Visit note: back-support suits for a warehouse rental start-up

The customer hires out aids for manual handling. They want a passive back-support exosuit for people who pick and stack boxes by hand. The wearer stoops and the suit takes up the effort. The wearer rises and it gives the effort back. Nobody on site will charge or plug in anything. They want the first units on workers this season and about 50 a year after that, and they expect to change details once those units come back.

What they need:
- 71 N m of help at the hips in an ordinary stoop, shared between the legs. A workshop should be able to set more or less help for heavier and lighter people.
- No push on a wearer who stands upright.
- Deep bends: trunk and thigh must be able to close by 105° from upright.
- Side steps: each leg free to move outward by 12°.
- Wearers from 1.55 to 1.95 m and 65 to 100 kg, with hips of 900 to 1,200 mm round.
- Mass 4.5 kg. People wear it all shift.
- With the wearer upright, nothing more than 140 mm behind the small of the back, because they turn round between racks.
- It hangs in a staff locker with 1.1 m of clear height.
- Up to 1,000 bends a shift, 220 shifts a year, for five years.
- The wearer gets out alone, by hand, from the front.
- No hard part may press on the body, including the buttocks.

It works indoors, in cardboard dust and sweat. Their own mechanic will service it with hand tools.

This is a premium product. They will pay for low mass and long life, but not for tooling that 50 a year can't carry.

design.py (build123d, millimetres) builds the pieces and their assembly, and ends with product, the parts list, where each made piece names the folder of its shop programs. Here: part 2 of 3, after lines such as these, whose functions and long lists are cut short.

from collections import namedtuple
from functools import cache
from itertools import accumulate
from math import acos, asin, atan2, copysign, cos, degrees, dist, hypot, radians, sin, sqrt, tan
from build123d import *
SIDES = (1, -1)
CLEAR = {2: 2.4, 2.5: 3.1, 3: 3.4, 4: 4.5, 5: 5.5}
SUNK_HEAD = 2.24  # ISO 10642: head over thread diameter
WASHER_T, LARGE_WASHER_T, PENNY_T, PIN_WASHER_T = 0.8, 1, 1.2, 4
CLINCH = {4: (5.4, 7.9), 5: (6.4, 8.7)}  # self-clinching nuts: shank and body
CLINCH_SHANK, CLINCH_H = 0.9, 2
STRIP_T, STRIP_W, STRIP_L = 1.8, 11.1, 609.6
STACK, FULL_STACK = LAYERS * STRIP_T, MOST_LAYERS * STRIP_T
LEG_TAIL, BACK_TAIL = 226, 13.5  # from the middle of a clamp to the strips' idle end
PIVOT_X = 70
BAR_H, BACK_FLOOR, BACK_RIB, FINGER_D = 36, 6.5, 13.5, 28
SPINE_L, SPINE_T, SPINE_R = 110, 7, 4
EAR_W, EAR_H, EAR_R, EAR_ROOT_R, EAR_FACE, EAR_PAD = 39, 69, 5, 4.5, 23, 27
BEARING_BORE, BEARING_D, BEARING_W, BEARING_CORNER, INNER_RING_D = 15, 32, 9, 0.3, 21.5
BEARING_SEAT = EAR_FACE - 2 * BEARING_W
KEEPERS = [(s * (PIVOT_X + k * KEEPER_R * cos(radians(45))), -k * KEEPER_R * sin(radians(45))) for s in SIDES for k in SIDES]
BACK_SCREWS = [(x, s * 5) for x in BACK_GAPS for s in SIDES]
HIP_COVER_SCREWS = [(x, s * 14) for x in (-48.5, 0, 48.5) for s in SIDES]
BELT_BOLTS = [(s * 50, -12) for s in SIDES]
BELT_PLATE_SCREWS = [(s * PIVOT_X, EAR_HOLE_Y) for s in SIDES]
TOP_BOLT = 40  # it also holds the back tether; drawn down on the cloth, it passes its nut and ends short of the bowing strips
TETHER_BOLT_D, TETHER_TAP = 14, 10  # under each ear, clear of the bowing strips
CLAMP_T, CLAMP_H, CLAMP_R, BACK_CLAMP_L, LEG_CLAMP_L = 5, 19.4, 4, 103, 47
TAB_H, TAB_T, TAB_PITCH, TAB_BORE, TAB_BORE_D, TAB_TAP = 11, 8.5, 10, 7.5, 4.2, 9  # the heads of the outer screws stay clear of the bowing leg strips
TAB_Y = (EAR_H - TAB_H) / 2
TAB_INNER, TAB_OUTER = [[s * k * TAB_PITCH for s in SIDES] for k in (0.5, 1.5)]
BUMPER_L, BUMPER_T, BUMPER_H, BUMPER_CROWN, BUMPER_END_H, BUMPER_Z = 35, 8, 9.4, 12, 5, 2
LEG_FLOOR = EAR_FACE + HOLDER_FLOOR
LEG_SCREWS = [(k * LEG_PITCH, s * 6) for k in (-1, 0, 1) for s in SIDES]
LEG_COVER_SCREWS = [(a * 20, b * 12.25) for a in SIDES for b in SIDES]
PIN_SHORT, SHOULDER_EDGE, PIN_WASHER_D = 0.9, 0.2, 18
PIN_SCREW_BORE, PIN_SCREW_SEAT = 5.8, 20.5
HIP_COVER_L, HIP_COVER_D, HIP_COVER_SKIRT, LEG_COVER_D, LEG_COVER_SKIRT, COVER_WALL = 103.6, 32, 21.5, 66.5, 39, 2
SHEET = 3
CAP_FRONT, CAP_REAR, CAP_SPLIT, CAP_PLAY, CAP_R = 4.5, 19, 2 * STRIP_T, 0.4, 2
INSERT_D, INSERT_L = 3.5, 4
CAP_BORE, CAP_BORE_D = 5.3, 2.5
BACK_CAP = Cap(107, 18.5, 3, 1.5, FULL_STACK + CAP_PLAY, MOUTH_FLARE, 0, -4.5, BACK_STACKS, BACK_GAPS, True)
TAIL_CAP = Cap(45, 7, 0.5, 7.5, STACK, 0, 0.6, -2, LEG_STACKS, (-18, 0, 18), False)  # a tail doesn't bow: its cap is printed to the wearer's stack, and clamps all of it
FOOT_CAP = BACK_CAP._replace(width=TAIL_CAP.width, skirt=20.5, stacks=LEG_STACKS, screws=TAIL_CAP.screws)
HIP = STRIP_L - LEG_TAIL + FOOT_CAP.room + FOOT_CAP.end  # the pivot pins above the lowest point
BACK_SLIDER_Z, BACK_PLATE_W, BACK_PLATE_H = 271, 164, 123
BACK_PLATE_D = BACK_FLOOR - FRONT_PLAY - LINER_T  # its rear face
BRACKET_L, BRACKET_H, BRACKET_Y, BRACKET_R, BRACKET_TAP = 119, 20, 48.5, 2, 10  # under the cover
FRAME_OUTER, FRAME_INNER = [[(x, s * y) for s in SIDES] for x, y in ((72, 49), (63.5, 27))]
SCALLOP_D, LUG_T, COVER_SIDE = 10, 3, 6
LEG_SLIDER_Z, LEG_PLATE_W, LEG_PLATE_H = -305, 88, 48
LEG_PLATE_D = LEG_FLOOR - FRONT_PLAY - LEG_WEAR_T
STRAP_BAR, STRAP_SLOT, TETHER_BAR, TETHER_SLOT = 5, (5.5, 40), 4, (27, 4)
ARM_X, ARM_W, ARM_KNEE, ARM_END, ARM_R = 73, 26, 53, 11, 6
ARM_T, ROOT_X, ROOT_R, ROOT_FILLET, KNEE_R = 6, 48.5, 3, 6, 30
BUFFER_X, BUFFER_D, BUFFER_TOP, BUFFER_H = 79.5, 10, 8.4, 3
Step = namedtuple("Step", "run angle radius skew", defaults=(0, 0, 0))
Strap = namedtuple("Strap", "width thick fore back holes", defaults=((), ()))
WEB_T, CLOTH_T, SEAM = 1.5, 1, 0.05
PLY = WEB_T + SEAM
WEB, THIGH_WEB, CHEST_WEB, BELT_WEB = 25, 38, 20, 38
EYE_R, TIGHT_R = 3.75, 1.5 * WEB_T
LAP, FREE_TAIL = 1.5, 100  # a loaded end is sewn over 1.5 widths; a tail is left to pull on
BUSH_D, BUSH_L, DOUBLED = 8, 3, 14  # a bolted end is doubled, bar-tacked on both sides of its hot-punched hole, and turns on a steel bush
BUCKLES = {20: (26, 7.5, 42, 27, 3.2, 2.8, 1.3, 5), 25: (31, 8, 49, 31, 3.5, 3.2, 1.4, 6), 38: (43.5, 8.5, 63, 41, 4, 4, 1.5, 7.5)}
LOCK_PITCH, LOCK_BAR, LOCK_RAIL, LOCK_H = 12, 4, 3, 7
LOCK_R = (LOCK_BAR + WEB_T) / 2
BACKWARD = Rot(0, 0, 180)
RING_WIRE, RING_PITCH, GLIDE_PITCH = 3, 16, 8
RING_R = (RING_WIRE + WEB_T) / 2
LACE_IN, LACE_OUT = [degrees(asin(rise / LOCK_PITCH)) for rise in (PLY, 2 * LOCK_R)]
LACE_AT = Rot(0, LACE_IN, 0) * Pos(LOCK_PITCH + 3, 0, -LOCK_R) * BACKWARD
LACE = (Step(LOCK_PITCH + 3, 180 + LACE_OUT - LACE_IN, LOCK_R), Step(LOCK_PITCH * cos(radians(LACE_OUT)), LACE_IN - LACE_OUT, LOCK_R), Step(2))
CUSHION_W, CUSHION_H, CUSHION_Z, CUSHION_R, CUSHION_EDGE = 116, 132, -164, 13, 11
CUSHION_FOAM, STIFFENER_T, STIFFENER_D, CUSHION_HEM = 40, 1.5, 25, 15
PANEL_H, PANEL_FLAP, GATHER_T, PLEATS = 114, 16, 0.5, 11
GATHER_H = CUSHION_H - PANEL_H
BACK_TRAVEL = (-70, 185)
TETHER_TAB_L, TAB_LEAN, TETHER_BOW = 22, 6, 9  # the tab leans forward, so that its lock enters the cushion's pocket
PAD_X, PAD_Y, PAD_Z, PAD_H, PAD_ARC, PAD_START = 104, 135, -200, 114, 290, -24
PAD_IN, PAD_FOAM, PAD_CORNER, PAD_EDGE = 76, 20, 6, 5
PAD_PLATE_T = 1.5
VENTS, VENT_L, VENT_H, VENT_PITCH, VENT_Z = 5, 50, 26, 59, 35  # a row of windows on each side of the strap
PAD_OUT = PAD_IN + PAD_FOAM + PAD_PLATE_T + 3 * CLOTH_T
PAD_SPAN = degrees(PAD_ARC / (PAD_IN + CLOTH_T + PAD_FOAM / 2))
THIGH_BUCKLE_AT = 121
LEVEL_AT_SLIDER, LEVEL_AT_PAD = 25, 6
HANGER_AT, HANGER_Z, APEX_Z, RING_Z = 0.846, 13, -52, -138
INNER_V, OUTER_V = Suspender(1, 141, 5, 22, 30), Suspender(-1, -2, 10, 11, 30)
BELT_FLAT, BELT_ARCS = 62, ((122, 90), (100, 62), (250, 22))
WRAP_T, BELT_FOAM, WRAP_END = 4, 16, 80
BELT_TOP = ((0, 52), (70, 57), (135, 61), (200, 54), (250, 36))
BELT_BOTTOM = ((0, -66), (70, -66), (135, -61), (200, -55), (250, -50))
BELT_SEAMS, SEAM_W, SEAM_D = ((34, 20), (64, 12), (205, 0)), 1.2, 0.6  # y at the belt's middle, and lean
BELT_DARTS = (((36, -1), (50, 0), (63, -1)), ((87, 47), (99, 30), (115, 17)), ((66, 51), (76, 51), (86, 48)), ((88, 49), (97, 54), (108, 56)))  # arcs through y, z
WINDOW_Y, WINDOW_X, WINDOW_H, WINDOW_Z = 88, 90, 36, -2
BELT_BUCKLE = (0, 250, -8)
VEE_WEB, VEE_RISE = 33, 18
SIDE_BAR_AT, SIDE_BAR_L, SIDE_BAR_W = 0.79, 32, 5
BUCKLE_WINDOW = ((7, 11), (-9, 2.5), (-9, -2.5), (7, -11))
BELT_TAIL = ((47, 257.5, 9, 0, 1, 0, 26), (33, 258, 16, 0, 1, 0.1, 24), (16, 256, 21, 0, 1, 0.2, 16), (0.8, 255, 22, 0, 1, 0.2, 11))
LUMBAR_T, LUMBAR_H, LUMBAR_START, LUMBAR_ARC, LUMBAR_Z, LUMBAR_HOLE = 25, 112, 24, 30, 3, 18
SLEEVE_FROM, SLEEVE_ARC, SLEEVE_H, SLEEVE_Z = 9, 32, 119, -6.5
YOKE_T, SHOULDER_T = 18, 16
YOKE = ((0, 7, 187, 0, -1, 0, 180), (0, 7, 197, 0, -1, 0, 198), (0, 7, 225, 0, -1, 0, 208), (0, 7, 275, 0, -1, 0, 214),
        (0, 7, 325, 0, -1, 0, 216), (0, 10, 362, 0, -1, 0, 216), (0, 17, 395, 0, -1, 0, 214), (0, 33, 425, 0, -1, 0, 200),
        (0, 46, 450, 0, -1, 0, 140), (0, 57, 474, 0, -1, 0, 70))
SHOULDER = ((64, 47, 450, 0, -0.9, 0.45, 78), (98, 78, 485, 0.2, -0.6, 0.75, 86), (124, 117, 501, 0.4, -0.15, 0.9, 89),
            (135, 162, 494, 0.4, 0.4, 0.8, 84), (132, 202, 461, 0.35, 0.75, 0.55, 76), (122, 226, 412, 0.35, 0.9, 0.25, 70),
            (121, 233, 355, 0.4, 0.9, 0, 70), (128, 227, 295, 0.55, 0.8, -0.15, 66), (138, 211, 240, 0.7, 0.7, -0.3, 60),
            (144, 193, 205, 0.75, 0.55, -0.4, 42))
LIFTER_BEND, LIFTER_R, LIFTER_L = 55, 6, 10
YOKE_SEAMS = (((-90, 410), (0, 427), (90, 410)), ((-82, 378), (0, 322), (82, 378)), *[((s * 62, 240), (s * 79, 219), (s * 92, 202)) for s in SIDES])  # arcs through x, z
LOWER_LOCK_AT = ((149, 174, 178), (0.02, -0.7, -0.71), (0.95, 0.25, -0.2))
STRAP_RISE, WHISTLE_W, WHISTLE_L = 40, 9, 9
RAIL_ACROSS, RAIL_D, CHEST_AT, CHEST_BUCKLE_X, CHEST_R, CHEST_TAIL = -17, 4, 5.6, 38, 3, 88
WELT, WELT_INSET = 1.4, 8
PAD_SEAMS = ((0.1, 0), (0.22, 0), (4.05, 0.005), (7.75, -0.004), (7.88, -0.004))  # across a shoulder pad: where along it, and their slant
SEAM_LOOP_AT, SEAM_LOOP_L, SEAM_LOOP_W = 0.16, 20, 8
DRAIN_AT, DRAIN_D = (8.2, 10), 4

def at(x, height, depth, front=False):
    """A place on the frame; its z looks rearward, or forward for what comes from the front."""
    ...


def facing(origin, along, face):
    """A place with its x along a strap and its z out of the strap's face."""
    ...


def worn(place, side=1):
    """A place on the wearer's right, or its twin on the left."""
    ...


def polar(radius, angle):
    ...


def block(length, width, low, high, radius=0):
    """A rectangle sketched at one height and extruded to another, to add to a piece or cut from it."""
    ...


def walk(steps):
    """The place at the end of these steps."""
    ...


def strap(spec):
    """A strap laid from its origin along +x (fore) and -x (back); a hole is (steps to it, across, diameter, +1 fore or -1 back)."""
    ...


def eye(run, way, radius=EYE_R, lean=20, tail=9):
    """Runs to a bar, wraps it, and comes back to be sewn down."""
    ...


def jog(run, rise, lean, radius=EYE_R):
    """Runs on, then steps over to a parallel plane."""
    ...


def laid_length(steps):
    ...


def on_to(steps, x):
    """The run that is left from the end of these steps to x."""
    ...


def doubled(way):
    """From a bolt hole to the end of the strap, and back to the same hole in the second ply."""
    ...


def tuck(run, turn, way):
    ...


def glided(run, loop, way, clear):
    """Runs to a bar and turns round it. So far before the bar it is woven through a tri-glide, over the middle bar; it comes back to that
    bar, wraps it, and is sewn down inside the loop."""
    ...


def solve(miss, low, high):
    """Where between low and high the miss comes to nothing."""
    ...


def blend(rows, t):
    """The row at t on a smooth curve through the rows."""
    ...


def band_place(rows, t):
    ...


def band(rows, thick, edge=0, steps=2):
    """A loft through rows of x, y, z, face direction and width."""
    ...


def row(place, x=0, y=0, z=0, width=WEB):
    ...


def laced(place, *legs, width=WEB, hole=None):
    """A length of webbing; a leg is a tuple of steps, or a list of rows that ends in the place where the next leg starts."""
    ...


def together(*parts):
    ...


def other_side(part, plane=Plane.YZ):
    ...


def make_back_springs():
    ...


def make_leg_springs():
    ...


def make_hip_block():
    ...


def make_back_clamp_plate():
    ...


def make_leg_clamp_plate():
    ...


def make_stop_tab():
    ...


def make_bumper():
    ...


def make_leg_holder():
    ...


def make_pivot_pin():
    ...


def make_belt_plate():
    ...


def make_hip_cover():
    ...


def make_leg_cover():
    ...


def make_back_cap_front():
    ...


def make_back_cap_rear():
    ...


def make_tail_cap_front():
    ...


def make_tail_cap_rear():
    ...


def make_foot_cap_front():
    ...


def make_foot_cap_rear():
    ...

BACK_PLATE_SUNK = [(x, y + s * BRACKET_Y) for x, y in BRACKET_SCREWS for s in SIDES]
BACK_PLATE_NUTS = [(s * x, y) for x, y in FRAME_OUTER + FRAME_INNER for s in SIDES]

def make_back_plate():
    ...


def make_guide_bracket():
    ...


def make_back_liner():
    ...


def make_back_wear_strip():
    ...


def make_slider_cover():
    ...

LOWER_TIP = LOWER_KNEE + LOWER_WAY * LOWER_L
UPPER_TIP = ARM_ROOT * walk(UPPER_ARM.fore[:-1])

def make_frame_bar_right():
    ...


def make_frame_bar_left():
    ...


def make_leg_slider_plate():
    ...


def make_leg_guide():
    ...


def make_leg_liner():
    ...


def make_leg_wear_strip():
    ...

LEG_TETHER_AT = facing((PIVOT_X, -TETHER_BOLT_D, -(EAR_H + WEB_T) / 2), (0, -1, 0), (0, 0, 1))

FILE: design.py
TETHER_SLOT_Z = LEG_SLIDER_Z + LEG_PLATE_H / 2 - TETHER_BAR
TETHER_TAB_AT = facing((PIVOT_X, -LEG_PLATE_D - WEB_T / 2 - TETHER_BAR * tan(radians(TAB_LEAN)), TETHER_SLOT_Z), (0, 0, 1), (0, 1, 0)) * Rot(0, -TAB_LEAN, 0) * Pos(TETHER_TAB_L / 2, 0)
TETHER_TAB = Strap(WEB, WEB_T, *[(Step(TETHER_TAB_L / 2, 180, LOCK_R + lap), Step(TETHER_TAB_L - 1)) for lap in (PLY / 2, 0)])
TETHER_LOCK = TETHER_TAB_AT * Pos(TETHER_TAB_L / 2, 0, LOCK_R) * Rot(0, TAB_LEAN - LACE_IN, 0) * Pos(LOCK_PITCH, 0)


def leg_tether():
    """Bolted under the ear, it lies in a slack bow, runs down through the cushion's pocket, and is laced through the ladder lock on its slider."""
    lock = (TETHER_LOCK * LACE_AT).position
    bow = (Step(0, -135, 5), Step(TETHER_BOW, 90, 5), Step(TETHER_BOW, -45, 5))
    slack = (bow[0]._replace(run=on_to(bow, -lock.Y - TETHER_BOLT_D)), *bow[1:])
    down = (LEG_TETHER_AT * walk(slack)).position.Z - lock.Z
    lace = [step._replace(angle=-step.angle) for step in LACE]
    steps = (*slack, lace[0]._replace(run=down + lace[0].run), lace[1], Step(FREE_TAIL / 2))
    return Strap(WEB, WEB_T, steps, (*doubled(-1), Step(ARM_END)), [((), 0, BUSH_D, 1), (doubled(-1), 0, BUSH_D, -1)])


def make_tether_tab():
    """A loop round the slider plate's top bar and the lock's end bar, bar-tacked where it laps."""
    return strap(TETHER_TAB)


def make_leg_tether():
    return strap(leg_tether())


PLEAT_X = 106  # where the slack turns down toward the arm's tip
BACK_TETHER_Y = (SHEET + SPINE_T) / 2
BACK_TETHER_AT = facing((0, BACK_TETHER_Y, TOP_BOLT), (1, 0, 0), (0, -1, 0))


def back_tether():
    """Bolted in its middle between two washers, which fill the gap from belt plate to belt, it passes in front of the ears and is bolted to both lower arms; the pleats are its slack."""
    tip = Vector(LOWER_TIP.X, BACK_SLIDER_Z + LOWER_TIP.Y - TOP_BOLT, BACK_TETHER_Y + BACK_PLATE_D + ARM_T + WEB_T / 2 + 2 * PLY)
    out = jog(PIVOT_X + EAR_W / 2 + 2, tip.Z + 4 * TIGHT_R, 90)

    def pleated(back):
        def pleat(skew):
            return (*out, Step(on_to(out, PLEAT_X + back), -180, TIGHT_R), Step(back, 180, TIGHT_R, skew))

        def left(skew):
            return Plane(walk(pleat(skew))).to_local_coords(tip)

        skew = solve(lambda skew: left(skew).Y, -40, 0)
        return (*pleat(skew), Step(left(skew).X))

    taut = (tip + Vector(0, BACK_TRAVEL[1])).length
    to_bolt = next(pleated(back) for back in range(12, 60) if laid_length(pleated(back)) >= taut)
    half = (*to_bolt, *doubled(1), Step(ARM_END))
    return Strap(WEB, WEB_T, half, half, [((), 0, CLEAR[5], 1), *[(steps, 0, BUSH_D, s) for steps in (to_bolt, half[:-1]) for s in SIDES]])


def make_back_tether():
    return strap(back_tether())


# ---------------------------------------------------------------- seat cushions

CUSHION_IN = (CUSHION_W - 2 * CLOTH_T, CUSHION_H - 2 * CLOTH_T)


def cushion_shape(inset, low):
    with BuildPart() as shape:
        add(block(CUSHION_W - 2 * inset, CUSHION_H - 2 * inset, low, CUSHION_FOAM + CLOTH_T - inset, CUSHION_R - inset))
        fillet(shape.edges().group_by(Axis.Z)[-1], CUSHION_EDGE - inset)
    return shape.part


def make_cushion_core():
    return cushion_shape(CLOTH_T, 0)


def make_cushion_cover():
    outer, inner = cushion_shape(0, -STIFFENER_T), cushion_shape(CLOTH_T, -STIFFENER_T)
    with BuildPart() as cover:
        add(outer)
        add(inner, mode=Mode.SUBTRACT)
    return cover.part


def make_cushion_hem():
    """Stretch cloth, sewn round the cover's edge before the core goes in. It lies over the back of the stiffener and holds the cover on"""
    with BuildPart() as hem:
        with BuildSketch():
            RectangleRounded(CUSHION_W, CUSHION_H, CUSHION_R)
            RectangleRounded(CUSHION_W - 2 * CUSHION_HEM, CUSHION_H - 2 * CUSHION_HEM, CUSHION_R, mode=Mode.SUBTRACT)
        extrude(amount=CLOTH_T)
    return hem.part


def make_cushion_stiffener():
    with BuildPart() as sheet:
        with BuildSketch():
            RectangleRounded(*CUSHION_IN, CUSHION_R - CLOTH_T)
        extrude(amount=STIFFENER_T)
    return sheet.part


PANEL_D = LEG_FLOOR - 2.5 * CLOTH_T - SEAM
PANEL_Z = CUSHION_Z - (CUSHION_H - PANEL_H) / 2
PANEL_HALF = (Step((CUSHION_W + CLOTH_T) / 2 - 5, 90, 5), Step(PANEL_FLAP))
CUSHION_PANEL = Strap(PANEL_H, CLOTH_T, PANEL_HALF, PANEL_HALF)
PLEAT_HALF = sum((jog(1.2, rise, 50, 0.8) for _ in range(PLEATS // 2 + 1) for rise in (2, -2)), ()) + (Step(1),)
CUSHION_GATHER = Strap(GATHER_H, GATHER_T, PLEAT_HALF, PLEAT_HALF)
LOOP_R = 1.5 * CLOTH_T
LOOP_W, LOOP_D = STRIP_W + CLOTH_T - 2 * LOOP_R, STACK + CLOTH_T - 2 * LOOP_R
LOOP_SIDES = [(Step(LOOP_W / 2, 90, LOOP_R), Step(LOOP_D + lap, 90, LOOP_R), Step(LOOP_W - 1)) for lap in (0, CLOTH_T + SEAM)]
CUSHION_LOOP = Strap(WEB, CLOTH_T, *LOOP_SIDES)


def make_cushion_panel():
    return strap(CUSHION_PANEL)


def make_cushion_gather():
    return strap(CUSHION_GATHER)


def make_cushion_loop():
    return strap(CUSHION_LOOP)


# ---------------------------------------------------------------- thigh pads, straps and suspenders

PAD_CENTRE = Vector(PAD_X, PAD_Y, PAD_Z)
PAD_MIDDLE = PAD_START + PAD_SPAN / 2
PAD_CORE_SPAN = PAD_SPAN - 2 * degrees(PAD_CORNER / PAD_IN)
PAD_CORE_H = PAD_H - 2 * PAD_EDGE + 2
Shell = namedtuple("Shell", "inside thick height span corner vents", defaults=(0,))
THIGH_FOAM = Shell(PAD_IN + CLOTH_T, PAD_FOAM, PAD_CORE_H, PAD_CORE_SPAN, 0)
THIGH_PLATE = Shell(PAD_IN + CLOTH_T + PAD_FOAM, PAD_PLATE_T, PAD_CORE_H, PAD_CORE_SPAN, 10, VENTS)
THIGH_FACING = Shell(PAD_OUT - CLOTH_T, CLOTH_T, PAD_H - PAD_EDGE, PAD_CORE_SPAN + 2, 0)
LUMBAR_SLEEVE = Shell(BELT_ARCS[0][0], CLOTH_T, SLEEVE_H, SLEEVE_ARC, 0)


def vent_spots(spec):
    """The middles of a shell's windows: along it from its middle, and across."""
    return [((k - (spec.vents - 1) / 2) * VENT_PITCH, s * VENT_Z) for k in range(spec.vents) for s in SIDES]

def shell(spec):
    """A blank rolled about z, from +x on."""
    middle = spec.inside + spec.thick / 2
    with BuildPart() as rolled:
        with BuildSketch(Plane.XZ), Locations((middle, 0)):
            Rectangle(spec.thick, spec.height)
        revolve(axis=Axis.Z, revolution_arc=spec.span)
        for along, z in vent_spots(spec):
            with BuildSketch(Plane.XZ.rotated((0, 0, spec.span / 2 + degrees((along - VENT_L / 2) / middle)))), Locations((middle, z)):
                Rectangle(2 * spec.thick, VENT_H)
            revolve(axis=Axis.Z, revolution_arc=degrees(VENT_L / middle), mode=Mode.SUBTRACT)
        if spec.corner:
            fillet([e for e in rolled.edges() if abs(e.length - spec.thick) < 0.001], spec.corner)
    return rolled.part


def make_thigh_foam():
    return shell(THIGH_FOAM)


def make_thigh_plate():
    return shell(THIGH_PLATE)


def make_thigh_facing():
    return shell(THIGH_FACING)


def make_lumbar_sleeve():
    return shell(LUMBAR_SLEEVE)


def pad_shape(inset):
    inner, outer, half = PAD_IN + inset, PAD_OUT - CLOTH_T - inset, PAD_SPAN / 2 - degrees(inset / PAD_IN)
    with BuildPart() as shape:
        with BuildSketch() as plan:
            with BuildLine():
                for radius in (inner, outer):
                    CenterArc((0, 0), radius, -half, 2 * half)
                for s in SIDES:
                    Line(polar(inner, s * half), polar(outer, s * half))
            make_face()
            fillet(plan.vertices(), PAD_CORNER - inset)
        extrude(amount=PAD_H / 2 - inset, dir=(0, 0, 1))
        fillet(shape.edges().group_by(Axis.Z)[-1], PAD_EDGE - inset)
    return shape.part


def make_thigh_cover():
    """Half of the stretch cover; two are flatlocked edge to edge round the pad's waist, and the facing is sewn across that seam. Seam allowances are left off all cloth"""
    outer, inner = pad_shape(0), pad_shape(CLOTH_T)
    with BuildPart() as cover:
        add(outer)
        add(inner, mode=Mode.SUBTRACT)
    return cover.part


def buckle_bars(size):
    """The middles of the socket's and the plug's end bar, along the buckle."""
    _, _, length, socket, _, bar, _, _ = BUCKLES[size]
    return bar / 2 - socket, length - socket - bar / 2


def buckle_at(middle, along, face, size):
    return facing(middle, along, face) * Pos(-sum(buckle_bars(size)) / 2, 0, -BUCKLES[size][1] / 2)


THIGH_BUCKLE_R = PAD_OUT + BUCKLES[THIGH_WEB][1] / 2
THIGH_BUCKLE = buckle_at(PAD_CENTRE + polar(THIGH_BUCKLE_R, THIGH_BUCKLE_AT), polar(1, THIGH_BUCKLE_AT - 90), polar(1, THIGH_BUCKLE_AT), THIGH_WEB)


THIGH_STRAP_AT = facing((PIVOT_X, SHEET / 2 - LEG_PLATE_D + EYE_R, LEG_SLIDER_Z), (1, 0, 0), (0, 1, 0))


def thigh_strap_half(way):
    """From the front of the slider plate through a slot, round its bar, up to the pad and round that to the buckle. The outer half (way 1) is laced
    round the plug's middle bar, which grips it at any length; the inner half (way -1) is sewn to the socket, and comes away from the pad with it."""
    lie, (socket_bar, plug_bar), ladder = PAD_OUT + WEB_T / 2, buckle_bars(THIGH_WEB), sum(BUCKLES[THIGH_WEB][4:6])
    half, bar = (plug_bar - socket_bar) / 2 - ladder * (way > 0), (LEG_PLATE_W - STRAP_BAR) / 2
    dx, dy = PAD_X - PIVOT_X - way * bar, PAD_Y + LEG_PLATE_D - SHEET / 2
    span = sqrt(dx ** 2 + dy ** 2 - (lie - EYE_R) ** 2)
    heading = degrees(atan2(dy, dx) - way * asin((lie - EYE_R) / hypot(dx, dy)))
    reach = hypot(THIGH_BUCKLE_R, half)
    leaves = THIGH_BUCKLE_AT - way * degrees(atan2(half, THIGH_BUCKLE_R) + acos((lie + EYE_R) / reach))
    at_slider = Step(bar - EYE_R - TIGHT_R, -90, TIGHT_R), Step(EYE_R - TIGHT_R, 180 + way * (heading - 90), EYE_R)

    def climb(angle, run):
        return tuck(LEVEL_AT_SLIDER, -angle, -way) + tuck(run, angle, way)

    def left(angle):
        return Vector(span - LEVEL_AT_PAD, LEG_SLIDER_Z - PAD_Z) - walk(climb(angle, 0)).position

    angle = solve(lambda angle: left(angle).dot(polar(1, 90 - angle)), 10, 60)
    on_pad = Step(LEVEL_AT_PAD, way * (leaves - heading + way * 90) % 360, lie)
    at_buckle = eye(sqrt(reach ** 2 - (lie + EYE_R) ** 2), -1, lean=35)[:2]
    straight, end = -on_to(at_buckle, 0), FREE_TAIL if way > 0 else LAP * THIGH_WEB
    return (*at_slider, *climb(angle, left(angle).length), on_pad, *at_buckle, Step(straight, -degrees((end - straight) / (lie + PLY)), lie + PLY), Step(1))


THIGH_STRAP = Strap(THIGH_WEB, WEB_T, *map(thigh_strap_half, SIDES))


def make_thigh_strap_right():
    return strap(THIGH_STRAP)


def make_thigh_strap_left():
    return other_side(make_thigh_strap_right(), Plane.XZ)


@cache
def belt_line():
    """The right half of the belt's outer face, from the spine round to the front."""
    with BuildLine() as line:
        last = Line((0, SPINE_T), (BELT_FLAT, SPINE_T))
        for radius, angle in BELT_ARCS:
            last = JernArc(last @ 1, last % 1, radius, angle)
    return line.wire()


def on_belt(share, z=0, lift=0):
    """A place on the belt, with x toward the buckle."""
    along = belt_line() % share
    out = Vector(along.Y, -along.X)
    return facing(belt_line() @ share + out * lift + Vector(0, 0, z), along, out)


HANGER_FACE = Plane(on_belt(HANGER_AT)).z_dir
HANGER = facing(on_belt(HANGER_AT, HANGER_Z, WEB_T / 2 + EYE_R).position, (0, 0, -1), HANGER_FACE)
HANGER_L = buckle_bars(WEB)[1] - buckle_bars(WEB)[0]
HANGER_BUCKLE = HANGER * Pos(-buckle_bars(WEB)[0], 0, -BUCKLES[WEB][1] / 2)
HANGER_TAB = Strap(WEB, WEB_T, eye(27, 1, lean=40, tail=17))
APEX_LOOP = Strap(WEB, WEB_T, eye(26, 1, lean=40, tail=16))
RING_TAB = Strap(WEB, WEB_T, eye(36, 1, RING_R, tail=22))


def suspender(leg):
    """One leg of the V: from the apex it folds toward the pad's side, and runs through its adjuster to its ring and back."""
    layer = (2 if leg.way > 0 else 3) * PLY + WEB_T / 2
    apex = on_belt(HANGER_AT, APEX_Z, layer).position
    face, home = polar(1, leg.facing), degrees(atan2(HANGER_FACE.Y, HANGER_FACE.X))
    across, turn = polar(1, home + leg.way * 90), abs(leg.facing - home)
    spot = PAD_CENTRE + face * (PAD_OUT + WEB_T / 2 + 2 * RING_R)
    first = (spot - apex).dot(face) / across.dot(face)
    second = (spot - apex - across * first).dot(polar(1, leg.facing + leg.way * 90)) - leg.short
    cut = leg.radius * tan(radians(turn / 2))
    level = first + second - 2 * cut + leg.radius * radians(turn)
    lean = atan2(level, APEX_Z - RING_Z)
    fold, after = Step((first - cut) / sin(lean), -turn, leg.radius, leg.way * (degrees(lean) - 90)), (second - cut) / sin(lean)
    place = facing(apex, across * sin(lean) - Vector(0, 0, cos(lean)), HANGER_FACE)
    end = place * walk([fold]) * Pos(after, 0)
    spec = Strap(WEB, WEB_T, (fold, *glided(after, leg.adjuster, 1, RING_WIRE)), (Step(7),))
    return spec, place, end * Pos(-leg.adjuster, 0, RING_R), end * Pos(0, 0, -RING_R)


def make_inner_suspender_right():
    return strap(suspender(INNER_V)[0])


def make_inner_suspender_left():
    return other_side(make_inner_suspender_right(), Plane.XZ)


def make_outer_suspender_right():
    return strap(suspender(OUTER_V)[0])


def make_outer_suspender_left():
    return other_side(make_outer_suspender_right(), Plane.XZ)


def make_hanger_tab():
    return strap(HANGER_TAB)


def make_apex_loop():
    return strap(APEX_LOOP)


def make_ring_tab():
    return strap(RING_TAB)


LUMBAR_R = BELT_ARCS[0][0] - WRAP_T - BELT_FOAM - LUMBAR_T / 2
LUMBAR_PAD = Strap(LUMBAR_H, LUMBAR_T, (Step(BELT_FLAT - LUMBAR_START, LUMBAR_ARC, LUMBAR_R), Step(2)), (),
                   [((Step(BELT_BOLTS[0][0] - LUMBAR_START),), s * (LUMBAR_Z - BELT_BOLTS[0][1]), LUMBAR_HOLE, 1) for s in SIDES])  # a key reaches the belt bolt


def make_lumbar_pad():
    return strap(LUMBAR_PAD)


# ---------------------------------------------------------------- the bought hip belt

BELT_HOLES = [*BELT_BOLTS, (0, TOP_BOLT)]


def belt_edge(points, y):
    (y0, z0), (y1, z1) = next((a, b) for a, b in zip(points, points[1:]) if y <= b[0])
    return z0 + (z1 - z0) * (y - y0) / (y1 - y0)


def belt_layer(thick):
    """In plan, the right half of the belt from its outer face inward."""
    outer = belt_line()
    with BuildSketch() as layer:
        with BuildLine():
            add(outer)
            last = Line((0, SPINE_T + thick), (BELT_FLAT, SPINE_T + thick))
            for radius, angle in BELT_ARCS:
                last = JernArc(last @ 1, last % 1, radius - thick, angle)
            Line(last @ 1, outer @ 1)
            Line((0, SPINE_T), (0, SPINE_T + thick))
        make_face()
    return layer.sketch


def make_belt_wrap():
    plan, skin = belt_layer(WRAP_T), belt_layer(SEAM_D)
    with BuildPart() as seams:
        with BuildSketch(Plane.YZ):
            for y, lean in BELT_SEAMS:
                with Locations((y, 0)):
                    Rectangle(SEAM_W, 160, rotation=lean)
            for points in BELT_DARTS:
                with BuildLine(mode=Mode.PRIVATE) as line:
                    ThreePointArc(*points)
                SlotArc(line.edge(), SEAM_W)
        extrude(amount=200)
        extrude(skin, amount=100, both=True, mode=Mode.INTERSECT)
    with BuildPart() as wrap:
        extrude(plan, amount=100, both=True)
        add(seams.part, mode=Mode.SUBTRACT)
        with BuildSketch(Plane.YZ):
            with BuildLine():
                Spline(*BELT_TOP)
                Spline(*BELT_BOTTOM)
                for k in (0, -1):
                    Line(BELT_TOP[k], BELT_BOTTOM[k])
            make_face()
        extrude(amount=200, mode=Mode.INTERSECT)
        with Locations((0, 250, 0)):
            Box(2 * WRAP_END, 100, 200, mode=Mode.SUBTRACT)
        with BuildSketch(Plane.YZ.offset(WINDOW_X)), Locations((WINDOW_Y, WINDOW_Z)):
            SlotOverall(300, WINDOW_H, align=(Align.MIN, Align.CENTER))
        extrude(amount=200, mode=Mode.SUBTRACT)
        mirror(about=Plane.YZ)
        with Locations(Plane.XZ), Locations(*BELT_HOLES):
            Cylinder(CLEAR[5] / 2, 40, mode=Mode.SUBTRACT)
    return wrap.part


def make_belt_padding():
    rows = []
    for share, taper in [(k / 14, 1) for k in range(13)] + [(0.9, 0.97), (0.94, 0.9), (0.97, 0.74), (0.99, 0.52), (1, 0.3)]:
        place = on_belt(share, 0, -WRAP_T - BELT_FOAM / 2)
        y = (belt_line() @ share).Y
        top, bottom = belt_edge(BELT_TOP, y) + 9, belt_edge(BELT_BOTTOM, y) - 2
        rows.append((Pos(0, 0, (top + bottom) / 2) * place, (top - bottom) * taper))
    wires = []
    for side, (place, height) in [(-1, r) for r in rows[:0:-1]] + [(1, r) for r in rows]:
        plane, wire = Plane(place), Wire.make_rect(height, BELT_FOAM, Plane.YZ)
        origin, along, face = plane.origin, plane.x_dir, plane.z_dir
        place = facing((side * origin.X, origin.Y, origin.Z), (along.X, side * along.Y, 0), (side * face.X, face.Y, 0))
        wires.append(place * wire.fillet_2d(BELT_FOAM / 2 - 1, wire.vertices()))
    with BuildPart() as padding:
        add(Solid.make_loft(wires))
        with Locations(Plane.XZ), Locations(*BELT_HOLES):  # the bolt heads lie deep in the foam
            Cylinder(10.5, 60, mode=Mode.SUBTRACT)
    return padding.part


BELT_BUCKLE_AT = buckle_at(BELT_BUCKLE, (1, 0, 0), (0, 1, 0), BELT_WEB)
VEE_BAR = Vector(BELT_BUCKLE) + Vector((buckle_bars(BELT_WEB)[1] - buckle_bars(BELT_WEB)[0]) / 2, -EYE_R, -2)
VEE_START = facing(VEE_BAR, (-1, 0, tan(radians(VEE_RISE))), (0, 1, 0)) * Pos(-8, 0, 0)
VEE = (Step(8, 180, EYE_R, VEE_RISE), Step(7, 15, 10), Step(22, -180, LOCK_R), Step(14))
BELT_LOCK = VEE_START * walk(VEE[:2]) * Pos(VEE[2].run, 0, -LOCK_R) * Rot(0, 180, 0)
SIDE_LOCK = on_belt(0.55, WINDOW_Z, 1.2)


def make_belt_webbing_right():
    """The tab of the ladder lock, the V that draws the buckle tight, its tucked tail, and the strap in the side window with the bar that its front end goes under."""
    tab = laced(BELT_LOCK * Pos(-LOCK_PITCH - 3, 0, -LOCK_R), (Step(3, 180, LOCK_R), Step(6, 22, 10), Step(12)), width=BELT_WEB)
    vee = laced(on_belt(0.9, -30, WEB_T / 2) * Rot(0, 0, VEE_RISE), [VEE_START], VEE, width=VEE_WEB)
    side = band([row(on_belt(0.49 + 0.045 * k, WINDOW_Z, WEB_T / 2 - WRAP_T)) for k in range(9)], WEB_T)
    bar = band([row(on_belt(SIDE_BAR_AT, WINDOW_Z + k * SIDE_BAR_L / 2, PLY + WEB_T / 2 - WRAP_T), width=SIDE_BAR_W) for k in (-1, 0, 1)], WEB_T, steps=1)
    return together(tab, vee, band(BELT_TAIL, WEB_T), side, bar)


def make_belt_webbing_left():
    return other_side(make_belt_webbing_right())


# ---------------------------------------------------------------- the bought shoulder harness

BAR_AT = Pos(0, -BACK_PLATE_D, BACK_SLIDER_Z) * Rot(90, 0, 0)
UPPER_BOLT = BAR_AT * UPPER_TIP * Pos(0, 0, ARM_T / 2)
LOWER_BOLT = BAR_AT * Pos(LOWER_TIP.X, LOWER_TIP.Y, ARM_T)
LIFTER_TAB_AT = UPPER_BOLT * Pos(-ARM_END, 0, PLY + WEB_T / 2)
LIFTER_EYE = eye(LIFTER_L, -1, LOCK_R, 35)[:2]
LIFTER_TAB = (Step(2 * ARM_END, -LIFTER_BEND, LIFTER_R + PLY), *LIFTER_EYE, Step(-on_to(LIFTER_EYE, 0), LIFTER_BEND, LIFTER_R), Step(2 * ARM_END))
UPPER_LOCK = LIFTER_TAB_AT * walk(LIFTER_TAB[:1]) * Pos(LIFTER_L + LOCK_PITCH, 0, -LOCK_R)
LOWER_LOCK = facing(*LOWER_LOCK_AT)


def on_shoulder(t, across=0, lift=0):
    """A place on the outer face of the right shoulder pad; across counts outward."""
    return band_place(SHOULDER, t) * Pos(0, -across, SHOULDER_T / 2 + lift)


def make_harness_yoke():
    """The pad, with its stitched seams sunk into the rear face."""
    pad = band(YOKE, YOKE_T, YOKE_T / 2 - 1)
    with BuildPart() as seams:
        with BuildSketch(Plane.XZ.offset(YOKE_T)):
            for points in YOKE_SEAMS:
                with BuildLine(mode=Mode.PRIVATE) as line:
                    ThreePointArc(*points)
                SlotArc(line.edge(), SEAM_W)
        extrude(amount=-YOKE_T - YOKE[-3][1])
        add(Pos(0, SEAM_D, 0) * pad, mode=Mode.SUBTRACT)
    with BuildPart() as yoke:
        add(pad)
        add([seam for seam in seams.solids() if seam.bounding_box().min.Y < 1 - YOKE_T], mode=Mode.SUBTRACT)
    return yoke.part


def make_shoulder_pad_right():
    with BuildPart() as pad:
        add(band(SHOULDER, SHOULDER_T, SHOULDER_T / 2 - 1))
        with Locations(on_shoulder(*DRAIN_AT)):
            Cylinder(DRAIN_D / 2, SHOULDER_T / 2, mode=Mode.SUBTRACT)
    return pad.part


def make_shoulder_pad_left():
    return other_side(make_shoulder_pad_right())


def make_load_lifter_right():
    """The loop on the upper arm, with both plies under the bolt; the strap that is sewn to the pad and laced through the ladder lock; and its tail."""
    tab = laced(LIFTER_TAB_AT, LIFTER_TAB, hole=UPPER_BOLT)
    standing = laced(on_shoulder(4.05, -6, WEB_T / 2) * BACKWARD, [row(on_shoulder(3.4, -4, 0.8)), UPPER_LOCK * LACE_AT], LACE)
    front = [row(on_shoulder(*spot)) for spot in ((3.3, 6, 3.4), (4, 11, 2.4), (4.7, 13, 0.8), (5.5, 15, 0.8), (6.2, 13, 0.8))]
    tail = laced(UPPER_LOCK * LACE_AT * walk(LACE), [*front, on_shoulder(6.9, 8, 1.2)], (Step(42, 180, 0.8), Step(22)))
    return together(tab, standing, tail)


def make_load_lifter_left():
    return other_side(make_load_lifter_right())


def make_shoulder_trim_right():
    """The two elastic keepers across the pad, the small loop on its seam with the yoke, the piping on which the chest strap slides, and the welts of the pad's seams."""
    def edge(t):
        return blend(SHOULDER, t)[6] / 2 - WELT_INSET

    keeper = [row(on_shoulder(4.62 + across / 110, across, lift), width=22) for across, lift in ((-31, 0.6), (-18, 1.2), (-3, 2.4), (12, 2.6), (24, 2.4), (31, 0.8))]
    top_keeper = [row(on_shoulder(2.3, k * edge(2.3) / 2, CLOTH_T / 2), width=16) for k in range(-2, 3)]
    loop = [row(on_shoulder(SEAM_LOOP_AT, k * SEAM_LOOP_L / 4, lift), width=SEAM_LOOP_W) for k, lift in zip(range(-2, 3), (0.6, 2, 2.6, 2, 0.6))]
    rail = [row(on_shoulder(4.85 + k * 0.5, RAIL_ACROSS, RAIL_D / 2 - 0.2), width=RAIL_D) for k in range(7)]
    welts = [[row(on_shoulder(t, s * edge(t)), width=WELT) for t in [0.3 + k / 2 for k in range(18)]] for s in SIDES]
    welts += [[row(on_shoulder(t + slant * k * edge(t), k * (edge(t) - WELT)), width=WELT) for k in (-1, 0, 1)] for t, slant in PAD_SEAMS]
    return together(band(keeper, CLOTH_T), band(top_keeper, CLOTH_T), band(loop, CLOTH_T), band(rail, RAIL_D, RAIL_D / 2 - 0.3), *[band(rows, WELT, steps=1) for rows in welts])


def make_shoulder_trim_left():
    return other_side(make_shoulder_trim_right())


def make_lower_strap_right():
    """From its doubled end on the lower arm through the lower ladder lock, the tail that hangs from that, and the lock's loop, sewn into the pad's end."""
    end = (Step(2 * ARM_END, -180, PLY / 2), Step(ARM_END + 26, 88, 10, -STRAP_RISE), Step(20))
    run = laced(LOWER_BOLT * Rot(0, 0, STRAP_RISE) * Pos(ARM_END, 0, PLY + WEB_T / 2) * BACKWARD, end, [LOWER_LOCK * LACE_AT], LACE, hole=LOWER_BOLT)
    tail = laced(LOWER_LOCK * LACE_AT * walk(LACE), [facing((141, 154, 76), (0, 0, -1), (0.6, 0.8, 0))])
    tab = laced(on_shoulder(8.4, 0, WEB_T / 2), [LOWER_LOCK * Pos(-LOCK_PITCH - 2, 0, LOCK_R)], (Step(2, -180, LOCK_R), Step(2)),
                [on_shoulder(8.4, 0, -SHOULDER_T / 3) * Rot(0, 180, 0)])
    return together(run, tail, tab)


def make_lower_strap_left():
    return other_side(make_lower_strap_right())


CHEST_CLIP = on_shoulder(CHEST_AT, RAIL_ACROSS, 0)
CHEST = (CHEST_CLIP * Pos(0, 14, 4)).position
CHEST_BUCKLE = buckle_at((CHEST_BUCKLE_X, CHEST.Y, CHEST.Z), (-1, 0, 0), (0, 1, 0), CHEST_WEB)


def make_chest_clip():
    with BuildPart() as clip:
        add(block(CHEST_WEB + 4, 12, 0.3, 7, 2))
        with Locations((0, 11)):
            add(block(CHEST_WEB + 6, 10, 2.5, 5.5, 2))
        with Locations((0, 9.6)):
            add(block(CHEST_WEB + 1, 6, 0, 7), mode=Mode.SUBTRACT)
        Box(2 * CHEST_WEB, RAIL_D + 0.4, 2 * RAIL_D + 0.4, mode=Mode.SUBTRACT)
        with Locations(*[(x, -1, 7) for x in (-7.5, -2.5, 2.5, 7.5)]):
            Box(1.5, 7, 1.6, mode=Mode.SUBTRACT)
    return clip.part


def make_chest_strap():
    halves = []
    for side, bar in zip(SIDES, buckle_bars(CHEST_WEB)):
        end = (CHEST_BUCKLE * Pos(bar, 0, BUCKLES[CHEST_WEB][1] / 2)).position
        start = facing((side * (CHEST.X - 14), CHEST.Y - CHEST_R, CHEST.Z), (side, 0, 0), (0, 1, 0))
        halves.append(laced(start, (Step(14, 180, CHEST_R), Step(CHEST.X - side * end.X, 180, CHEST_R), Step(14)), width=CHEST_WEB))
    tail = laced(facing(end + Vector(-6, CHEST_R + PLY, 0), (-1, 0, 0), (0, 1, 0)), (Step(CHEST_TAIL),), width=CHEST_WEB)
    return together(*halves, tail)


# ---------------------------------------------------------------- standard parts

def ladder_lock(width, bar=LOCK_BAR, pitch=LOCK_PITCH):
    with BuildPart() as lock:
        with BuildSketch(Plane.XZ):
            SlotCenterToCenter(2 * pitch + 2, LOCK_H)
        rail = extrude(amount=LOCK_RAIL / 2, both=True, mode=Mode.PRIVATE)
        with Locations(*[(0, s * (width + 1 + LOCK_RAIL) / 2) for s in SIDES]):
            add(rail)
        with GridLocations(pitch, 0, 3, 1):
            Cylinder(bar / 2, width + 2, rotation=(90, 0, 0))
    return lock.part


def make_adjuster():
    return ladder_lock(WEB + 1, RING_WIRE, GLIDE_PITCH)


def make_strap_ring():
    with BuildPart() as ring:
        with BuildLine() as path:
            FilletPolyline(*[(a * RING_PITCH / 2, a * b * (WEB + 9) / 2) for a in SIDES for b in SIDES], radius=4, close=True)
        with BuildSketch(Plane(path.wire() @ 0, z_dir=path.wire() % 0)):
            Circle(RING_WIRE / 2)
        sweep(path=path.wire())
    return ring.part


def buckle_socket(size):
    width, high, _, length, slot, bar, wall, mouth = BUCKLES[size]
    deep = length - 1.6 * bar - slot
    with BuildPart() as socket:
        with BuildSketch():
            with Locations((-length / 2, 0)):
                RectangleRounded(length, width, 0.1 * width)
            with Locations(*[(-mouth - 0.45 * (deep - mouth), s * width * 0.62) for s in SIDES]):
                Ellipse(0.42 * (deep - mouth), 0.27 * width, mode=Mode.SUBTRACT)
        extrude(amount=high)
        with BuildSketch(Plane.XZ):
            Polygon((0, 0), (0, high), (-deep * 0.7, high), (-length, 0.72 * high), (-length, 0.28 * high), (-deep * 0.7, 0), align=None)
        extrude(amount=width, both=True, mode=Mode.INTERSECT)
        with Locations((-deep / 2, 0, high / 2)):
            Box(deep, 0.84 * width, high - 2 * wall, mode=Mode.SUBTRACT)
        with Locations((-mouth - 0.43 * (deep - mouth), 0, high / 2)):
            Box(0.86 * (deep - mouth), width + 1, high - 2 * wall, mode=Mode.SUBTRACT)
        with Locations((bar + slot / 2 - length, 0)):
            Box(slot, size + 1, 3 * high, mode=Mode.SUBTRACT)
    return socket.part


def buckle_plug(size, guide=True):
    width, high, length, socket, slot, bar, wall, mouth = BUCKLES[size]
    tip, base, arm, thick = socket - 1.6 * bar - slot - 1, length - socket, 0.42 * width - 0.2, 0.09 * width
    with BuildPart() as plug:
        with BuildSketch(Plane.XY.offset(wall + 0.2)):
            for s in SIDES:
                with BuildLine():
                    Polyline((1, s * (arm - thick)), (1, s * arm), (-mouth - 0.2, s * arm), (-mouth - 0.2, s * width / 2))
                    Spline((-mouth - 0.2, s * width / 2), (-0.5 * (mouth + tip), s * 0.47 * width), (-tip, s * 0.24 * width))
                    Polyline((-tip, s * 0.24 * width), (-tip, s * 0.17 * width), (-0.5 * (mouth + tip), s * (arm - thick)), (1, s * (arm - thick)))
                make_face()
            if guide:
                with Locations((1 - tip * 0.42, 0)):
                    Rectangle(tip * 0.84, 0.12 * width)
        extrude(amount=high - 2 * wall - 0.4)
        with BuildSketch(Plane.XZ):
            Polygon((0.1, 0), (0.1, high), (0.2 * base, high), (base, 0.7 * high), (base, 0.3 * high), (0.2 * base, 0), align=None)
        extrude(amount=width / 2, both=True)
        fillet(plug.edges().group_by(Axis.X)[-1].filter_by(Axis.Z), 0.1 * width)
        with Locations(*[(base - bar - slot / 2 - k * (bar + slot), 0) for k in (0, 1)]):
            Box(slot, size + 1, 3 * high, mode=Mode.SUBTRACT)
    return plug.part


def windowed(half):
    """Either half of the belt's buckle, with the tapered four-cornered window between them."""
    with BuildPart() as piece:
        add(half)
        with BuildSketch() as window:
            Polygon(*BUCKLE_WINDOW, align=None)
            fillet(window.vertices(), 2)
        extrude(amount=BUCKLES[BELT_WEB][1], mode=Mode.SUBTRACT)
    return piece.part


def make_chest_buckle_plug():
    """A plug with a whistle on its upper edge, and ribs to grip."""
    width, high = BUCKLES[CHEST_WEB][:2]
    blank = buckle_plug(CHEST_WEB)
    with BuildPart() as plug:
        add(blank)
        with BuildSketch(Plane.XZ.offset(1 - width / 2)), Locations((WHISTLE_W / 2 + 0.5, high / 2)):
            SlotOverall(WHISTLE_W, high - 2)
        extrude(amount=-WHISTLE_L)
        with BuildSketch(Plane.XZ.offset(-width / 2)), Locations((WHISTLE_W / 2 + 0.5, high / 2)):
            SlotOverall(WHISTLE_W - 2.4, high - 4.4)
        extrude(amount=-WHISTLE_L, mode=Mode.SUBTRACT)
        with Locations((1.6, 0, high)), GridLocations(0, 3.5, 1, 5):
            Box(2.4, 1.2, 1)
    return plug.part


CAP_HEADS = {2.5: (4.5, 2), 3: (5.5, 2.5), 4: (7, 3)}
BUTTON_HEADS = {4: (7.6, 2.2, 2.5), 5: (9.5, 2.75, 3), 6: (10.5, 3.3, 4)}
SUNK_KEYS = {2: 1.3, 3: 2}


@cache
def screw(kind, size, length):
    r, tip = size / 2, 0.12 * size
    with BuildPart() as piece:
        with BuildSketch(Plane.XZ):
            with BuildLine():
                if kind == "cap":
                    (head, key), top = CAP_HEADS[size], size
                    Polyline((r, 0), (head / 2, 0), (head / 2, 0.9 * top), (0.45 * head, top), (0, top))
                elif kind == "button":
                    head, top, key = BUTTON_HEADS[size]
                    Polyline((r, 0), (head / 2, 0), (head / 2, 0.15 * top))
                    RadiusArc((head / 2, 0.15 * top), (0.2 * head, top), -0.6 * head)
                    Line((0.2 * head, top), (0, top))
                else:
                    head, top, key = SUNK_HEAD * size, 0, SUNK_KEYS[size]
                    Polyline((r, r - head / 2), (head / 2, 0), (0, 0))
                Polyline((0, top), (0, -length), (r - tip, -length), (r, tip - length), (r, r - head / 2 if kind == "sunk" else 0))
            make_face()
        revolve(axis=Axis.Z)
        with BuildSketch(Plane.XY.offset(top)):
            RegularPolygon(key / 2, 6, major_radius=False)
        extrude(amount=-0.5 * size, mode=Mode.SUBTRACT)
    return piece.part


def tube(bore, outside, high, low=0):
    with BuildPart() as piece:
        with BuildSketch(Plane.XY.offset(low)):
            Circle(outside / 2)
            Circle(bore / 2, mode=Mode.SUBTRACT)
        extrude(amount=high - low)
    return piece.part


def clinch_nut(size):
    shank, body = CLINCH[size]
    with BuildPart() as nut:
        add(tube(size, body, CLINCH_H))
        add(tube(size, shank, 0, -CLINCH_SHANK))
    return nut.part


def make_lock_nut():
    """ISO 7040 M5, on the inner face of each arm's tip"""
    with BuildPart() as nut:
        with BuildSketch():
            RegularPolygon(8 / 2, 6, major_radius=False)
        extrude(amount=4.7)
        Cylinder(7.5 / 2, 6.2, align=(Align.CENTER, Align.CENTER, Align.MIN))
        chamfer(nut.edges().group_by(Axis.Z)[-1], 0.5)
        Hole(5 / 2)
    return nut.part


def make_buffer():
    with BuildPart() as piece:
        Cone(BUFFER_TOP / 2, BUFFER_D / 2, BUFFER_H, align=(Align.CENTER, Align.CENTER, Align.MAX))
    return piece.part


def make_outer_ring():
    ring = tube(INNER_RING_D + 0.6, BEARING_D, BEARING_W)
    with BuildPart() as piece:
        add(ring)
        chamfer(piece.edges().filter_by(GeomType.CIRCLE).sort_by(SortBy.RADIUS)[-2:], BEARING_CORNER)
    return piece.part


def make_inner_ring():
    ring = tube(BEARING_BORE, INNER_RING_D, BEARING_W)
    with BuildPart() as piece:
        add(ring)
        chamfer(piece.edges().filter_by(GeomType.CIRCLE).sort_by(SortBy.RADIUS)[:2], BEARING_CORNER)
    return piece.part


if __name__ == "__main__":
    LEGS = [s * PIVOT_X for s in SIDES]
    TABS = [(x, s) for x in LEGS for s in SIDES]
    BODY = Pos(0, 0, HIP)
    back_cap_at = at(0, STRIP_L - BACK_TAIL, BACK_FLOOR)
    tail_cap_at = [at(x, LEG_TAIL, LEG_FLOOR) for x in LEGS]
    foot_cap_at = [at(x, LEG_TAIL - STRIP_L, LEG_FLOOR) * Rot(0, 0, 180) for x in LEGS]

    caps = [(BACK_CAP, back_cap_at), *[(TAIL_CAP, p) for p in tail_cap_at], *[(FOOT_CAP, p) for p in foot_cap_at]]
    cap_holes = [(cap, place * Pos(x, cap.screw_y)) for cap, place in caps for x in cap.screws]
    slider_at = at(0, BACK_SLIDER_Z, BACK_PLATE_D)
    bracket_at = [slider_at * Pos(0, s * BRACKET_Y) for s in SIDES]
    cushion_at = [at(x, CUSHION_Z, STIFFENER_D - STIFFENER_T, True) for x in LEGS]
    pad_at = [Pos(s * PAD_X, PAD_Y, HIP + PAD_Z) * Rot(0, 0, 90 - s * (90 - PAD_MIDDLE)) for s in SIDES]
    sleeve_at = [Pos(s * BELT_FLAT, SPINE_T + LUMBAR_SLEEVE.inside, HIP + SLEEVE_Z) * Rot(0, 0, s * (SLEEVE_FROM + SLEEVE_ARC / 2) - 90 - SLEEVE_ARC / 2) for s in SIDES]
    inner_v, outer_v = suspender(INNER_V), suspender(OUTER_V)
    vees = [(v, s) for s in SIDES for v in (inner_v, outer_v)]

    leg_springs, leg_holder, pin, leg_clamp, leg_cover = make_leg_springs(), make_leg_holder(), make_pivot_pin(), make_leg_clamp_plate(), make_leg_cover()
    stop_tab, bumper, outer_ring, inner_ring = make_stop_tab(), make_bumper(), make_outer_ring(), make_inner_ring()
    tail_front, tail_rear, foot_front, foot_rear = make_tail_cap_front(), make_tail_cap_rear(), make_foot_cap_front(), make_foot_cap_rear()
    bracket, back_liner, back_wear = make_guide_bracket(), make_back_liner(), make_back_wear_strip()
    leg_plate, leg_guide, leg_liner, leg_wear = make_leg_slider_plate(), make_leg_guide(), make_leg_liner(), make_leg_wear_strip()
    tether, tether_tab = make_leg_tether(), make_tether_tab()
    core, cushion_cover, stiffener = make_cushion_core(), make_cushion_cover(), make_cushion_stiffener()
    hem, panel, gather, loop = make_cushion_hem(), make_cushion_panel(), make_cushion_gather(), make_cushion_loop()
    foam, thigh_plate, thigh_cover, facing_cloth = make_thigh_foam(), make_thigh_plate(), make_thigh_cover(), make_thigh_facing()
    hanger_tab, apex_loop, ring_tab, ring, adjuster = make_hanger_tab(), make_apex_loop(), make_ring_tab(), make_strap_ring(), make_adjuster()
    lumbar_pad, sleeve, clip, lock, wide_lock = make_lumbar_pad(), make_lumbar_sleeve(), make_chest_clip(), ladder_lock(WEB), ladder_lock(BELT_WEB)
    sockets, plugs = [{size: half(size) for size in BUCKLES} for half in (buckle_socket, buckle_plug)]
    washer, large_washer, penny_washer, insert = tube(4.3, 9, WASHER_T), tube(5.3, 15, LARGE_WASHER_T), tube(5.3, 20, PENNY_T), tube(2.5, INSERT_D, 0, -INSERT_L)
    frame_nut, lock_nut, bush, pin_washer, buffer = clinch_nut(4), make_lock_nut(), tube(5.3, BUSH_D, BUSH_L), tube(6.4, PIN_WASHER_D, PIN_WASHER_T), make_buffer()
    tips = [(bolt, ends, s) for bolt, ends in ((UPPER_BOLT, 1), (LOWER_BOLT, 2)) for s in SIDES]
    tether_seat = LEG_TETHER_AT * Rot(180, 0, 0) * Pos(0, 0, -WEB_T / 2)
    cap_faces = {True: Pos(0, 0, -CAP_FRONT) * Rot(0, 180, 0), False: Pos(0, 0, CAP_REAR)}
    tab_at = [at(x, s * TAB_Y, EAR_PAD) * Rot(0, 0, 90 - 90 * s) for x, s in TABS]

    assembly = Compound(children=[
        at(0, 0, 0) * make_hip_block(),  # Hip block-1
        *[at(x, 0, BEARING_SEAT + k * BEARING_W) * outer_ring for x in LEGS for k in (0, 1)],  # Bearing outer ring
        *[at(x, 0, BEARING_SEAT + k * BEARING_W) * inner_ring for x in LEGS for k in (0, 1)],  # Bearing inner ring
        *[at(x, y, EAR_FACE) * washer for x, y in KEEPERS],  # Keeper washer
        *[at(x, y, EAR_FACE + WASHER_T) * screw("button", 4, 8) for x, y in KEEPERS],  # Keeper screw with thread lock
        *[at(x, 0, EAR_FACE) * leg_holder for x in LEGS],  # Leg holder
        *[at(x, 0, BEARING_SEAT + PIN_SHORT) * pin for x in LEGS],  # Pivot pin
        *[at(x, 0, EAR_FACE + PIN_SCREW_SEAT) * screw("cap", 3, 12) for x in LEGS],  # Pin rear screw
        *[at(x, 0, BEARING_SEAT, True) * pin_washer for x in LEGS],  # Pin washer
        *[at(x, 0, BEARING_SEAT - PIN_WASHER_T, True) * screw("button", 6, 14) for x in LEGS],  # Pin screw with thread lock
        *[place * stop_tab for place in tab_at],  # Stop tab
        *[place * Pos(0, -TAB_H / 2, BUMPER_Z) * bumper for place in tab_at],  # Bumper
        *[at(x + k, s * TAB_Y, EAR_PAD + TAB_T - TAB_BORE_D) * screw("cap", 4, 12) for x, s in TABS for k in TAB_INNER],  # Tab screw
        *[at(x + k, s * TAB_Y, EAR_PAD + TAB_T) * screw("button", 4, 16) for x, s in TABS for k in TAB_OUTER],  # Outer tab screw
        *[at(s * BUFFER_X, EAR_H / 2, BACK_PLATE_D + ARM_T / 2) * Rot(90, 0, 0) * buffer for s in SIDES],  # Slider buffer
        at(0, -BACK_TAIL, BACK_FLOOR) * make_back_springs(),  # Back springs-1
        at(0, 0, BACK_FLOOR + STACK) * make_back_clamp_plate(),  # Back clamp plate-1
        *[at(x, y, BACK_FLOOR + STACK + CLAMP_T) * screw("cap", 3, 22) for x, y in BACK_SCREWS],  # Back clamp screw
        *[at(x, LEG_TAIL - STRIP_L, LEG_FLOOR) * leg_springs for x in LEGS],  # Leg springs
        *[at(x, 0, LEG_FLOOR + STACK) * leg_clamp for x in LEGS],  # Leg clamp plate
        *[at(x + k, y, LEG_FLOOR + STACK + CLAMP_T) * screw("cap", 4, 18) for x in LEGS for k, y in LEG_SCREWS],  # Leg clamp screw
        at(0, 0, 0) * make_hip_cover(),  # Hip cover-1
        *[at(x, 0, 0) * leg_cover for x in LEGS],  # Leg cover
        *[at(x, y, HIP_COVER_D) * screw("sunk", 2, 12) for x, y in HIP_COVER_SCREWS],  # Cover screw
        *[at(x + k, y, LEG_COVER_D) * screw("sunk", 2, 12) for x in LEGS for k, y in LEG_COVER_SCREWS],  # Cover screw
        back_cap_at * make_back_cap_front(),  # Back cap front-1
        back_cap_at * make_back_cap_rear(),  # Back cap rear-1
        *[place * tail_front for place in tail_cap_at],  # Tail cap front
        *[place * tail_rear for place in tail_cap_at],  # Tail cap rear
        *[place * foot_front for place in foot_cap_at],  # Foot cap front
        *[place * foot_rear for place in foot_cap_at],  # Foot cap rear
        *[place * cap_faces[cap.head_in_front] * Pos(0, 0, -CAP_BORE_D) * screw("cap", 2.5, 20) for cap, place in cap_holes],  # Cap screw
        *[place * cap_faces[not cap.head_in_front] * insert for cap, place in cap_holes],  # Cap insert
        at(0, 0, 0, True) * make_belt_plate(),  # Belt plate-1
        *[at(x, y, -SHEET, True) * screw("sunk", 3, 8) for x, y in BELT_PLATE_SCREWS],  # Belt plate screw
        *[at(x, y, -SPINE_T - WRAP_T, True) * penny_washer for x, y in BELT_HOLES],  # Belt washer
        *[at(0, TOP_BOLT, depth, True) * penny_washer for depth in (-SHEET, PENNY_T - SPINE_T)],  # Belt washer
        *[at(x, y, -SPINE_T - WRAP_T - PENNY_T, True) * screw("button", 5, 14) for x, y in BELT_BOLTS],  # Belt bolt
        at(0, TOP_BOLT, -SPINE_T - WRAP_T - PENNY_T, True) * screw("button", 5, 14),  # Top belt bolt-1
        at(0, TOP_BOLT, 0) * clinch_nut(5),  # Clinch nut-1
        BODY * make_belt_wrap(),  # Belt wrap-1
        BODY * make_belt_padding(),  # Belt padding-1
        BODY * make_belt_webbing_right(),  # Belt webbing right-1
        BODY * make_belt_webbing_left(),  # Belt webbing left-1
        *[worn(BELT_LOCK, s) * wide_lock for s in SIDES],  # Belt ladder lock
        *[worn(SIDE_LOCK, s) * lock for s in SIDES],  # Belt side lock
        BODY * BELT_BUCKLE_AT * windowed(sockets[BELT_WEB]),  # Belt buckle socket-1
        BODY * BELT_BUCKLE_AT * windowed(buckle_plug(BELT_WEB, guide=False)),  # Belt buckle plug-1
        *[worn(facing((LUMBAR_START, SPINE_T + WRAP_T + BELT_FOAM + LUMBAR_T / 2, LUMBAR_Z), (1, 0, 0), (0, 1, 0)), s) * lumbar_pad for s in SIDES],  # Lumbar pad
        *[place * sleeve for place in sleeve_at],  # Lumbar sleeve
        slider_at * Rot(0, 180, 0) * make_back_plate(),  # Back plate-1
        *[place * bracket for place in bracket_at],  # Guide bracket
        *[place * back_wear for place in bracket_at],  # Back wear strip
        *[place * back_liner for place in bracket_at],  # Back liner
        *[slider_at * Pos(x, y, -SHEET) * Rot(0, 180, 0) * screw("sunk", 3, 16) for x, y in BACK_PLATE_SUNK],  # Bracket screw
        slider_at * make_frame_bar_right(),  # Frame bar right-1
        slider_at * make_frame_bar_left(),  # Frame bar left-1
        *[slider_at * Pos(x, y, -SHEET) * Rot(0, 180, 0) * frame_nut for x, y in BACK_PLATE_NUTS],  # Frame nut
        *[slider_at * Pos(s * x, y, ARM_T) * washer for s in SIDES for x, y in FRAME_OUTER],  # Frame washer
        *[slider_at * Pos(s * x, y, ARM_T + WASHER_T) * screw("button", 4, 12) for s in SIDES for x, y in FRAME_OUTER],  # Frame screw with thread lock
        slider_at * make_slider_cover(),  # Slider cover-1
        *[slider_at * Pos(s * x, y, ARM_T + LUG_T) * screw("button", 4, 14) for s in SIDES for x, y in FRAME_INNER],  # Slider cover screw
        *[worn(bolt * Pos(0, 0, k * BUSH_L), s) * bush for bolt, ends, s in tips for k in range(ends)],  # Strap bush
        *[worn(bolt * Pos(0, 0, ends * BUSH_L), s) * large_washer for bolt, ends, s in tips],  # Strap washer
        *[worn(UPPER_BOLT * Pos(0, 0, BUSH_L + LARGE_WASHER_T), s) * screw("button", 5, 18) for s in SIDES],  # Upper strap bolt
        *[worn(LOWER_BOLT * Pos(0, 0, 2 * BUSH_L + LARGE_WASHER_T), s) * screw("button", 5, 20) for s in SIDES],  # Lower strap bolt
        *[worn(bolt * Pos(0, 0, -ARM_T) * Rot(180, 0, 0), s) * lock_nut for bolt, _, s in tips],  # Strap nut
        BODY * make_harness_yoke(),  # Harness yoke-1
        BODY * make_shoulder_pad_right(),  # Shoulder pad right-1
        BODY * make_shoulder_pad_left(),  # Shoulder pad left-1
        BODY * make_load_lifter_right(),  # Load lifter right-1
        BODY * make_load_lifter_left(),  # Load lifter left-1
        BODY * make_shoulder_trim_right(),  # Shoulder trim right-1
        BODY * make_shoulder_trim_left(),  # Shoulder trim left-1
        BODY * make_lower_strap_right(),  # Lower strap right-1
        BODY * make_lower_strap_left(),  # Lower strap left-1
        *[worn(place, s) * lock for place in (UPPER_LOCK, LOWER_LOCK) for s in SIDES],  # Harness ladder lock
        *[worn(CHEST_CLIP, s) * Rot(0, 0, 90 - 90 * s) * clip for s in SIDES],  # Chest clip
        BODY * make_chest_strap(),  # Chest strap-1
        BODY * CHEST_BUCKLE * sockets[CHEST_WEB],  # Chest buckle socket-1
        BODY * CHEST_BUCKLE * make_chest_buckle_plug(),  # Chest buckle plug-1
        BODY * BACK_TETHER_AT * make_back_tether(),  # Back tether-1
        *[at(x, LEG_SLIDER_Z, LEG_PLATE_D, True) * leg_plate for x in LEGS],  # Leg slider plate
        *[at(x, LEG_SLIDER_Z, LEG_PLATE_D) * leg_wear for x in LEGS],  # Leg wear strip
        *[at(x, LEG_SLIDER_Z, LEG_PLATE_D) * leg_liner for x in LEGS],  # Leg liner
        *[at(x, LEG_SLIDER_Z, LEG_PLATE_D) * leg_guide for x in LEGS],  # Leg guide
